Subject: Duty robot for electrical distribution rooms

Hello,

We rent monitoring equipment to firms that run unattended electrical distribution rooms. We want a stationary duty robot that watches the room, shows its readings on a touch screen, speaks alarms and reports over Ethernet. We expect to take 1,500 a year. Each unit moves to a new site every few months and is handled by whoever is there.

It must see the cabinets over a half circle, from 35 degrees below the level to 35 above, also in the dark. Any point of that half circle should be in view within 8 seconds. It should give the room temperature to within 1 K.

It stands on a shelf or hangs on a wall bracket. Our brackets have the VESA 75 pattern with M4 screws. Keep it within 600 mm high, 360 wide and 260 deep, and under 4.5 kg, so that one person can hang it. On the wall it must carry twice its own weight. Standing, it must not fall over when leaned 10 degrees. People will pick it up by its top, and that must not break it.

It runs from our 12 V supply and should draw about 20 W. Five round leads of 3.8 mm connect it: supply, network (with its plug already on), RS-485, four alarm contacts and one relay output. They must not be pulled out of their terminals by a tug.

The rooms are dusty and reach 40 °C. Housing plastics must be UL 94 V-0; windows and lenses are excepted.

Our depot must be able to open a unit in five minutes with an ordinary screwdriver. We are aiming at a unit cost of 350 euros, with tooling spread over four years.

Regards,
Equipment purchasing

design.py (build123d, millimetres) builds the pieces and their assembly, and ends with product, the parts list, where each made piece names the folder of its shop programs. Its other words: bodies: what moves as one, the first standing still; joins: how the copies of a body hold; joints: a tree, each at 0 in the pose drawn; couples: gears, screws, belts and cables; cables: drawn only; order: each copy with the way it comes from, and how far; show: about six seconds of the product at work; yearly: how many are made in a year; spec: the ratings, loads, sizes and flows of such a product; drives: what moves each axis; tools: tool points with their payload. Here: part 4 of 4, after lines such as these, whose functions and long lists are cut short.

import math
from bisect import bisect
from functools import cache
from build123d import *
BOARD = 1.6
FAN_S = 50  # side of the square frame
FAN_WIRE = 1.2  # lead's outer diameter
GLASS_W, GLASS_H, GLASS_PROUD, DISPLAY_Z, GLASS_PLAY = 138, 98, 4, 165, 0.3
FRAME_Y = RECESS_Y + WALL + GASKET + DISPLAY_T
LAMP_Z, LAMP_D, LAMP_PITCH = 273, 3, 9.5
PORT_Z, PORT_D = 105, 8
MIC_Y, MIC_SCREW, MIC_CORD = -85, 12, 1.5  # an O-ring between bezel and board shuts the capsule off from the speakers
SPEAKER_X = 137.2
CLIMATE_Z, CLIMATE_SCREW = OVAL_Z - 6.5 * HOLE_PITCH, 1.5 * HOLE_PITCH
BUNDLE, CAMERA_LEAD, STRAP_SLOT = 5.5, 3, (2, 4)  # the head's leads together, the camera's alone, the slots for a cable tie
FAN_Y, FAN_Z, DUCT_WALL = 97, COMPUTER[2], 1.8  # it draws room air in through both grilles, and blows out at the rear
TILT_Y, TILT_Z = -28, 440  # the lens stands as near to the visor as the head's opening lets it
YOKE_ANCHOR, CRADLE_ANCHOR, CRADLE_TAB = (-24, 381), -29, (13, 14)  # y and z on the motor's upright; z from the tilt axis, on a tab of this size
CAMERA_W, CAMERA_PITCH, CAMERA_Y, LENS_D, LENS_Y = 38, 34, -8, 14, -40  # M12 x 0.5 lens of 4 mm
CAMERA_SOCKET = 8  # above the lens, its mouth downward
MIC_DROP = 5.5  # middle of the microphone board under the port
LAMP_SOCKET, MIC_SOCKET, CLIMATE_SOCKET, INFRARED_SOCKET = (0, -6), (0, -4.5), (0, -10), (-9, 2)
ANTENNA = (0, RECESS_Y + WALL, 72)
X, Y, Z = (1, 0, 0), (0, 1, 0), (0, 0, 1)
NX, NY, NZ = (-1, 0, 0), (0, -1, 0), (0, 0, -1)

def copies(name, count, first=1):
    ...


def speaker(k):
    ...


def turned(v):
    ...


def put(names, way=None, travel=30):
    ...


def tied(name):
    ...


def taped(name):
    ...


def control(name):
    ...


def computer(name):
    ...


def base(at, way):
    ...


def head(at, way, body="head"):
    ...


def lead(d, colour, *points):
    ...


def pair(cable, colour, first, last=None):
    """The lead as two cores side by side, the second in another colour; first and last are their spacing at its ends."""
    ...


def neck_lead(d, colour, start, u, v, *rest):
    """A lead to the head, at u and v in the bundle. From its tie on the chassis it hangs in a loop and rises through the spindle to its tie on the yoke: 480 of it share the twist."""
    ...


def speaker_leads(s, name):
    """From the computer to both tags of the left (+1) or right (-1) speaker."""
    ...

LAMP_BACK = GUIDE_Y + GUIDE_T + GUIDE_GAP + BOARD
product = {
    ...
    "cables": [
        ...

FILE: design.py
        neck_lead(CAMERA_LEAD, "black", computer("camera"), -0.3, 1.2, head((-17, -48, 381), X),
                  *(head((0, TILT_Y + CAMERA_LEAD / 2, TILT_Z + CRADLE_ANCHOR + z), Z, "camera") for z in (-6, 8)), head((0, TILT_Y + CAMERA_Y + BOARD + 2.5, TILT_Z + CAMERA_SOCKET - 2), Z, "camera")),
        *pair(lead(1.6, "grey", base(control("climate"), NY), base((68, 16, 146), X), base((SPEAKER_X - BOARD, 0, CLIMATE_Z + CLIMATE_SOCKET[1]), X)), "black", (0, 0, 2)),
        *pair(lead(FAN_WIRE, "red", base(control("fan"), NY), base((60, 18, 158), (1, 0, 0.4)), base((69, 40, 195), (0, 0.6, 0.8)), base((62, 88, 236), (-0.7, 0.6, 0.3)),
                   base((FAN_S / 2 + 12, FAN_Y - FAN_WIRE / 2, FAN_Z), NX)), "black", (0, 0, FAN_WIRE)),
        # the leads to the front shell hang in loops, so that it comes 120 forward before they are unplugged
        *pair(lead(2, "grey", base(control("indicators"), NY), base((-50, 14, 118), NZ), base((-44, -20, 70), NY), base((-34, -52, 130), Z), base((-20, -56, 228), Z),
                   base((0, LAMP_BACK, LAMP_Z + LAMP_SOCKET[1]), NY)), "black", (2.2, 0, 0)),
        lead(3, "grey", base(computer("display"), NY), base((14, 22, 170), NZ), base((18, -10, 66), NY), base((10, -42, 128), Z), base((0, FRAME_Y + 4, DISPLAY_Z), NY)),
        *pair(lead(1.2, "white", base(computer("microphone"), NY), base((-20, 18, 165), NZ), base((-12, -14, 40), NY), base((-6, -48, 72), (0, -0.3, 1)),
                   base((0, MIC_Y + BOARD, PORT_Z - MIC_DROP + MIC_SOCKET[1]), NY)), "black", (1.25, 0, 0)),
        lead(1.2, "black", base(computer("antenna"), NY), base((-42, 20, 205), NZ), base((-30, 4, 70), NZ), base((-26, -26, 28), NY), base((-10, -58, 52), (0.2, -0.4, 1)),
             base((ANTENNA[0], ANTENNA[1] + 2, ANTENNA[2]), NY)),
        *speaker_leads(1, "left speaker"), *speaker_leads(-1, "right speaker"),
    ],
    "order": [
        put("Chassis-1"), put(copies("Foot nut", 4), Z, 10), put(copies("Neck nut", 4), NZ, 10),
        put(copies("Board standoff", 12), Y, 15), put(copies("Wall mount nut", 4), NY, 10), put(copies("Wall mount standoff", 4), Y, 12),
        {"group": "computer", "steps": [put("Heat sink-1"), put("Thermal pad-1", Y, 10), put("Computer-1", Y, 10), put(copies("Heat sink screw", 2), Y, 10)]},
        put("@computer", NY, 130), put("Control board-1", NY, 130), put("Power board-1", NY, 130), put(copies("Board screw", 12), NY, 10),
        {"group": "pan drive", "steps": [
            {"group": "spindle", "steps": [put("Spindle-1"), put("Flange dowel-1", Z, 12)]},
            put("Bearing housing-1"), put(["Pan bearing outer ring-1", "Pan bearing inner ring-1"], Z, 15), put("@spindle", Z, 50), put("Bearing spacer-1", NZ, 40),
            put("Wave washer-1", NZ, 30), put(["Pan bearing outer ring-2", "Pan bearing inner ring-2"], NZ, 30), put("Pan wheel-1", NZ, 20), put("Circlip-1", NZ, 10),
            {"group": "motor plate", "steps": [
                put("Neck plate-1"), put(copies("Pan motor nut", 2), Z, 8), put(copies("Pan sensor nut", 2), NZ, 8),
                put(["Pan motor-1", "Pan motor shaft-1"], NZ, 15), put(copies("Pan motor screw with nylon patch", 2), NZ, 10), put("Pan pinion-1", Z, 12)]},
            put("@motor plate", NZ, 20), put(copies("Housing screw", 4), NZ, 12), put("Pan home sensor-1", Y, 30), put(copies("Pan sensor screw", 2), Z, 10)]},
        put("@pan drive", Z, 40), put(copies("Neck plate screw", 4), Z, 10),
        put(copies("Strain relief bushing", 5), X, 12), tied("Chassis cable tie-1"), put("Bottom cap-1", NZ), put(copies("Cap screw", 4), NZ), taped("Hem seal-1"),
        {"group": "back", "steps": [
            put("Rear shell-1"), put(copies("Rear insert", 6) + copies("Oval insert", 4), NY, 12), put("Grommet-1", Y, 12),
            put(["Fan frame-1", "Fan rotor-1", "Fan leads-1"], NY), put(copies("Fan screw", 4), NY, 20)]},
        put("@back", Y, 120), put(copies("Chassis screw", 6), NY, 10),
        {"group": "left oval", "steps": [
            put("Side oval-1"), taped("Left oval seal-1"), put("Dust mesh-1", NX), put(["Speaker gasket-1", "Climate gasket-1"], NX), put(speaker(1), NX), put(copies("Speaker screw", 4), NX, 12),
            put("Climate board-1", NX), put(copies("Climate board screw", 2), NX, 12)]},
        {"group": "right oval", "steps": [put("Side oval-2"), taped("Right oval seal-1"), put("Dust mesh-2", X), put("Speaker gasket-2", X), put(speaker(2), X), put(copies("Speaker screw", 4, 5), X, 12)]},
        put("@left oval", NY, 80), put("@right oval", NY, 80), put(copies("Oval screw", 4), NY, 12),
        {"group": "cover", "steps": [put("Shoulder cover-1"), put("Neck seal-1", NZ, 20)]},
        put("@cover", Z, 85), put(copies("Cover screw", 4), Z, 15), put("Spindle plug-1", Z, 12), put("Neck collar-1", Z, 30),
        {"group": "yoke", "steps": [
            put("Yoke-1"), put(copies("Tilt motor nut", 2), turned(X), 8), put(copies("Tilt sensor nut", 2), turned(X), 8),
            put(["Tilt bearing outer ring-1", "Tilt bearing inner ring-1"], turned(X), 10), put("Tilt home sensor-1", turned(NX), 10), put(copies("Tilt sensor screw", 2), turned(NX), 10)]},
        put("@yoke", Z, 10), put(copies("Flange screw with nylon patch", 4), Z, 12),
        {"group": "camera", "steps": [
            put("Camera cradle-1"), put("Cradle insert-1", turned(X), 10), put("Camera-1", turned(Y), 45), put(copies("Camera screw", 4), turned(Y), 15)]},
        put("@camera", Z, 60), put(["Tilt motor-1", "Tilt motor shaft-1"], turned(NX), 15), put(copies("Tilt motor screw with nylon patch", 2), turned(NX), 10), put("Shoulder screw with nylon patch-1", turned(X), 15),
        tied("Cradle cable tie-1"), tied("Yoke cable tie-1"),
        {"group": "head shell", "steps": [
            put("Left head shell-1"),
            {"group": "visor", "steps": [put("Lamp hood-1"), put("Infrared board-1", turned(Y), 10), put(copies("Infrared board screw", 2), turned(Y), 10), put("Visor-1", turned(NY))]},
            put("@visor", turned(NX), 115), put("Right head shell-1", turned(NX), 115)]},
        put("@head shell", Z, 110), put(copies("Head screw", 4), Z, 150), put("Crown-1", Z, 35), put(copies("Crown screw", 2), Z, 15),
        {"group": "front", "steps": [
            put("Front shell-1"), put("Bib-1", Z, 70), put(copies("Front insert", 6), Y, 12), put("Display gasket-1", Y), put("Display-1", Y), put("Display frame-1", Y), put(copies("Frame screw", 4), Y, 12),
            put("Light guide-1", Y), put("Indicator board-1", Y), put(copies("Indicator board screw", 2), Y, 15), put("Port bezel-1", Y, 15),
            {"group": "microphone", "steps": [put("Microphone board-1"), put([f"Microphone {part}-1" for part in ("can", "cloth", "back", "pins")], NY, 5), put("Microphone seal-1", NY, 5)]},
            put("@microphone", Y, 15), put(copies("Microphone board screw", 2), Y, 10), put("Antenna-1", Y, 10), put(copies("Tie standoff", 6), Y, 12)]},
        put("@front", NY, 120), put(copies("Shell screw", 6), Y, 115),
    ],
    "show": [
        {"move": {"pan": -30, "tilt": -15}, "seconds": 1.1, "steady": True}, {"light": True, "seconds": 0.3},
        {"move": {"pan": 62, "tilt": 15}, "seconds": 3.1, "steady": True}, {"move": {"pan": 0, "tilt": 0}, "seconds": 2.1, "steady": True},
    ],
    "spec": {"grams": 3800, "volts": 12, "watts": 20, "mates": [["Chassis-1", "VESA 75"]]},
}
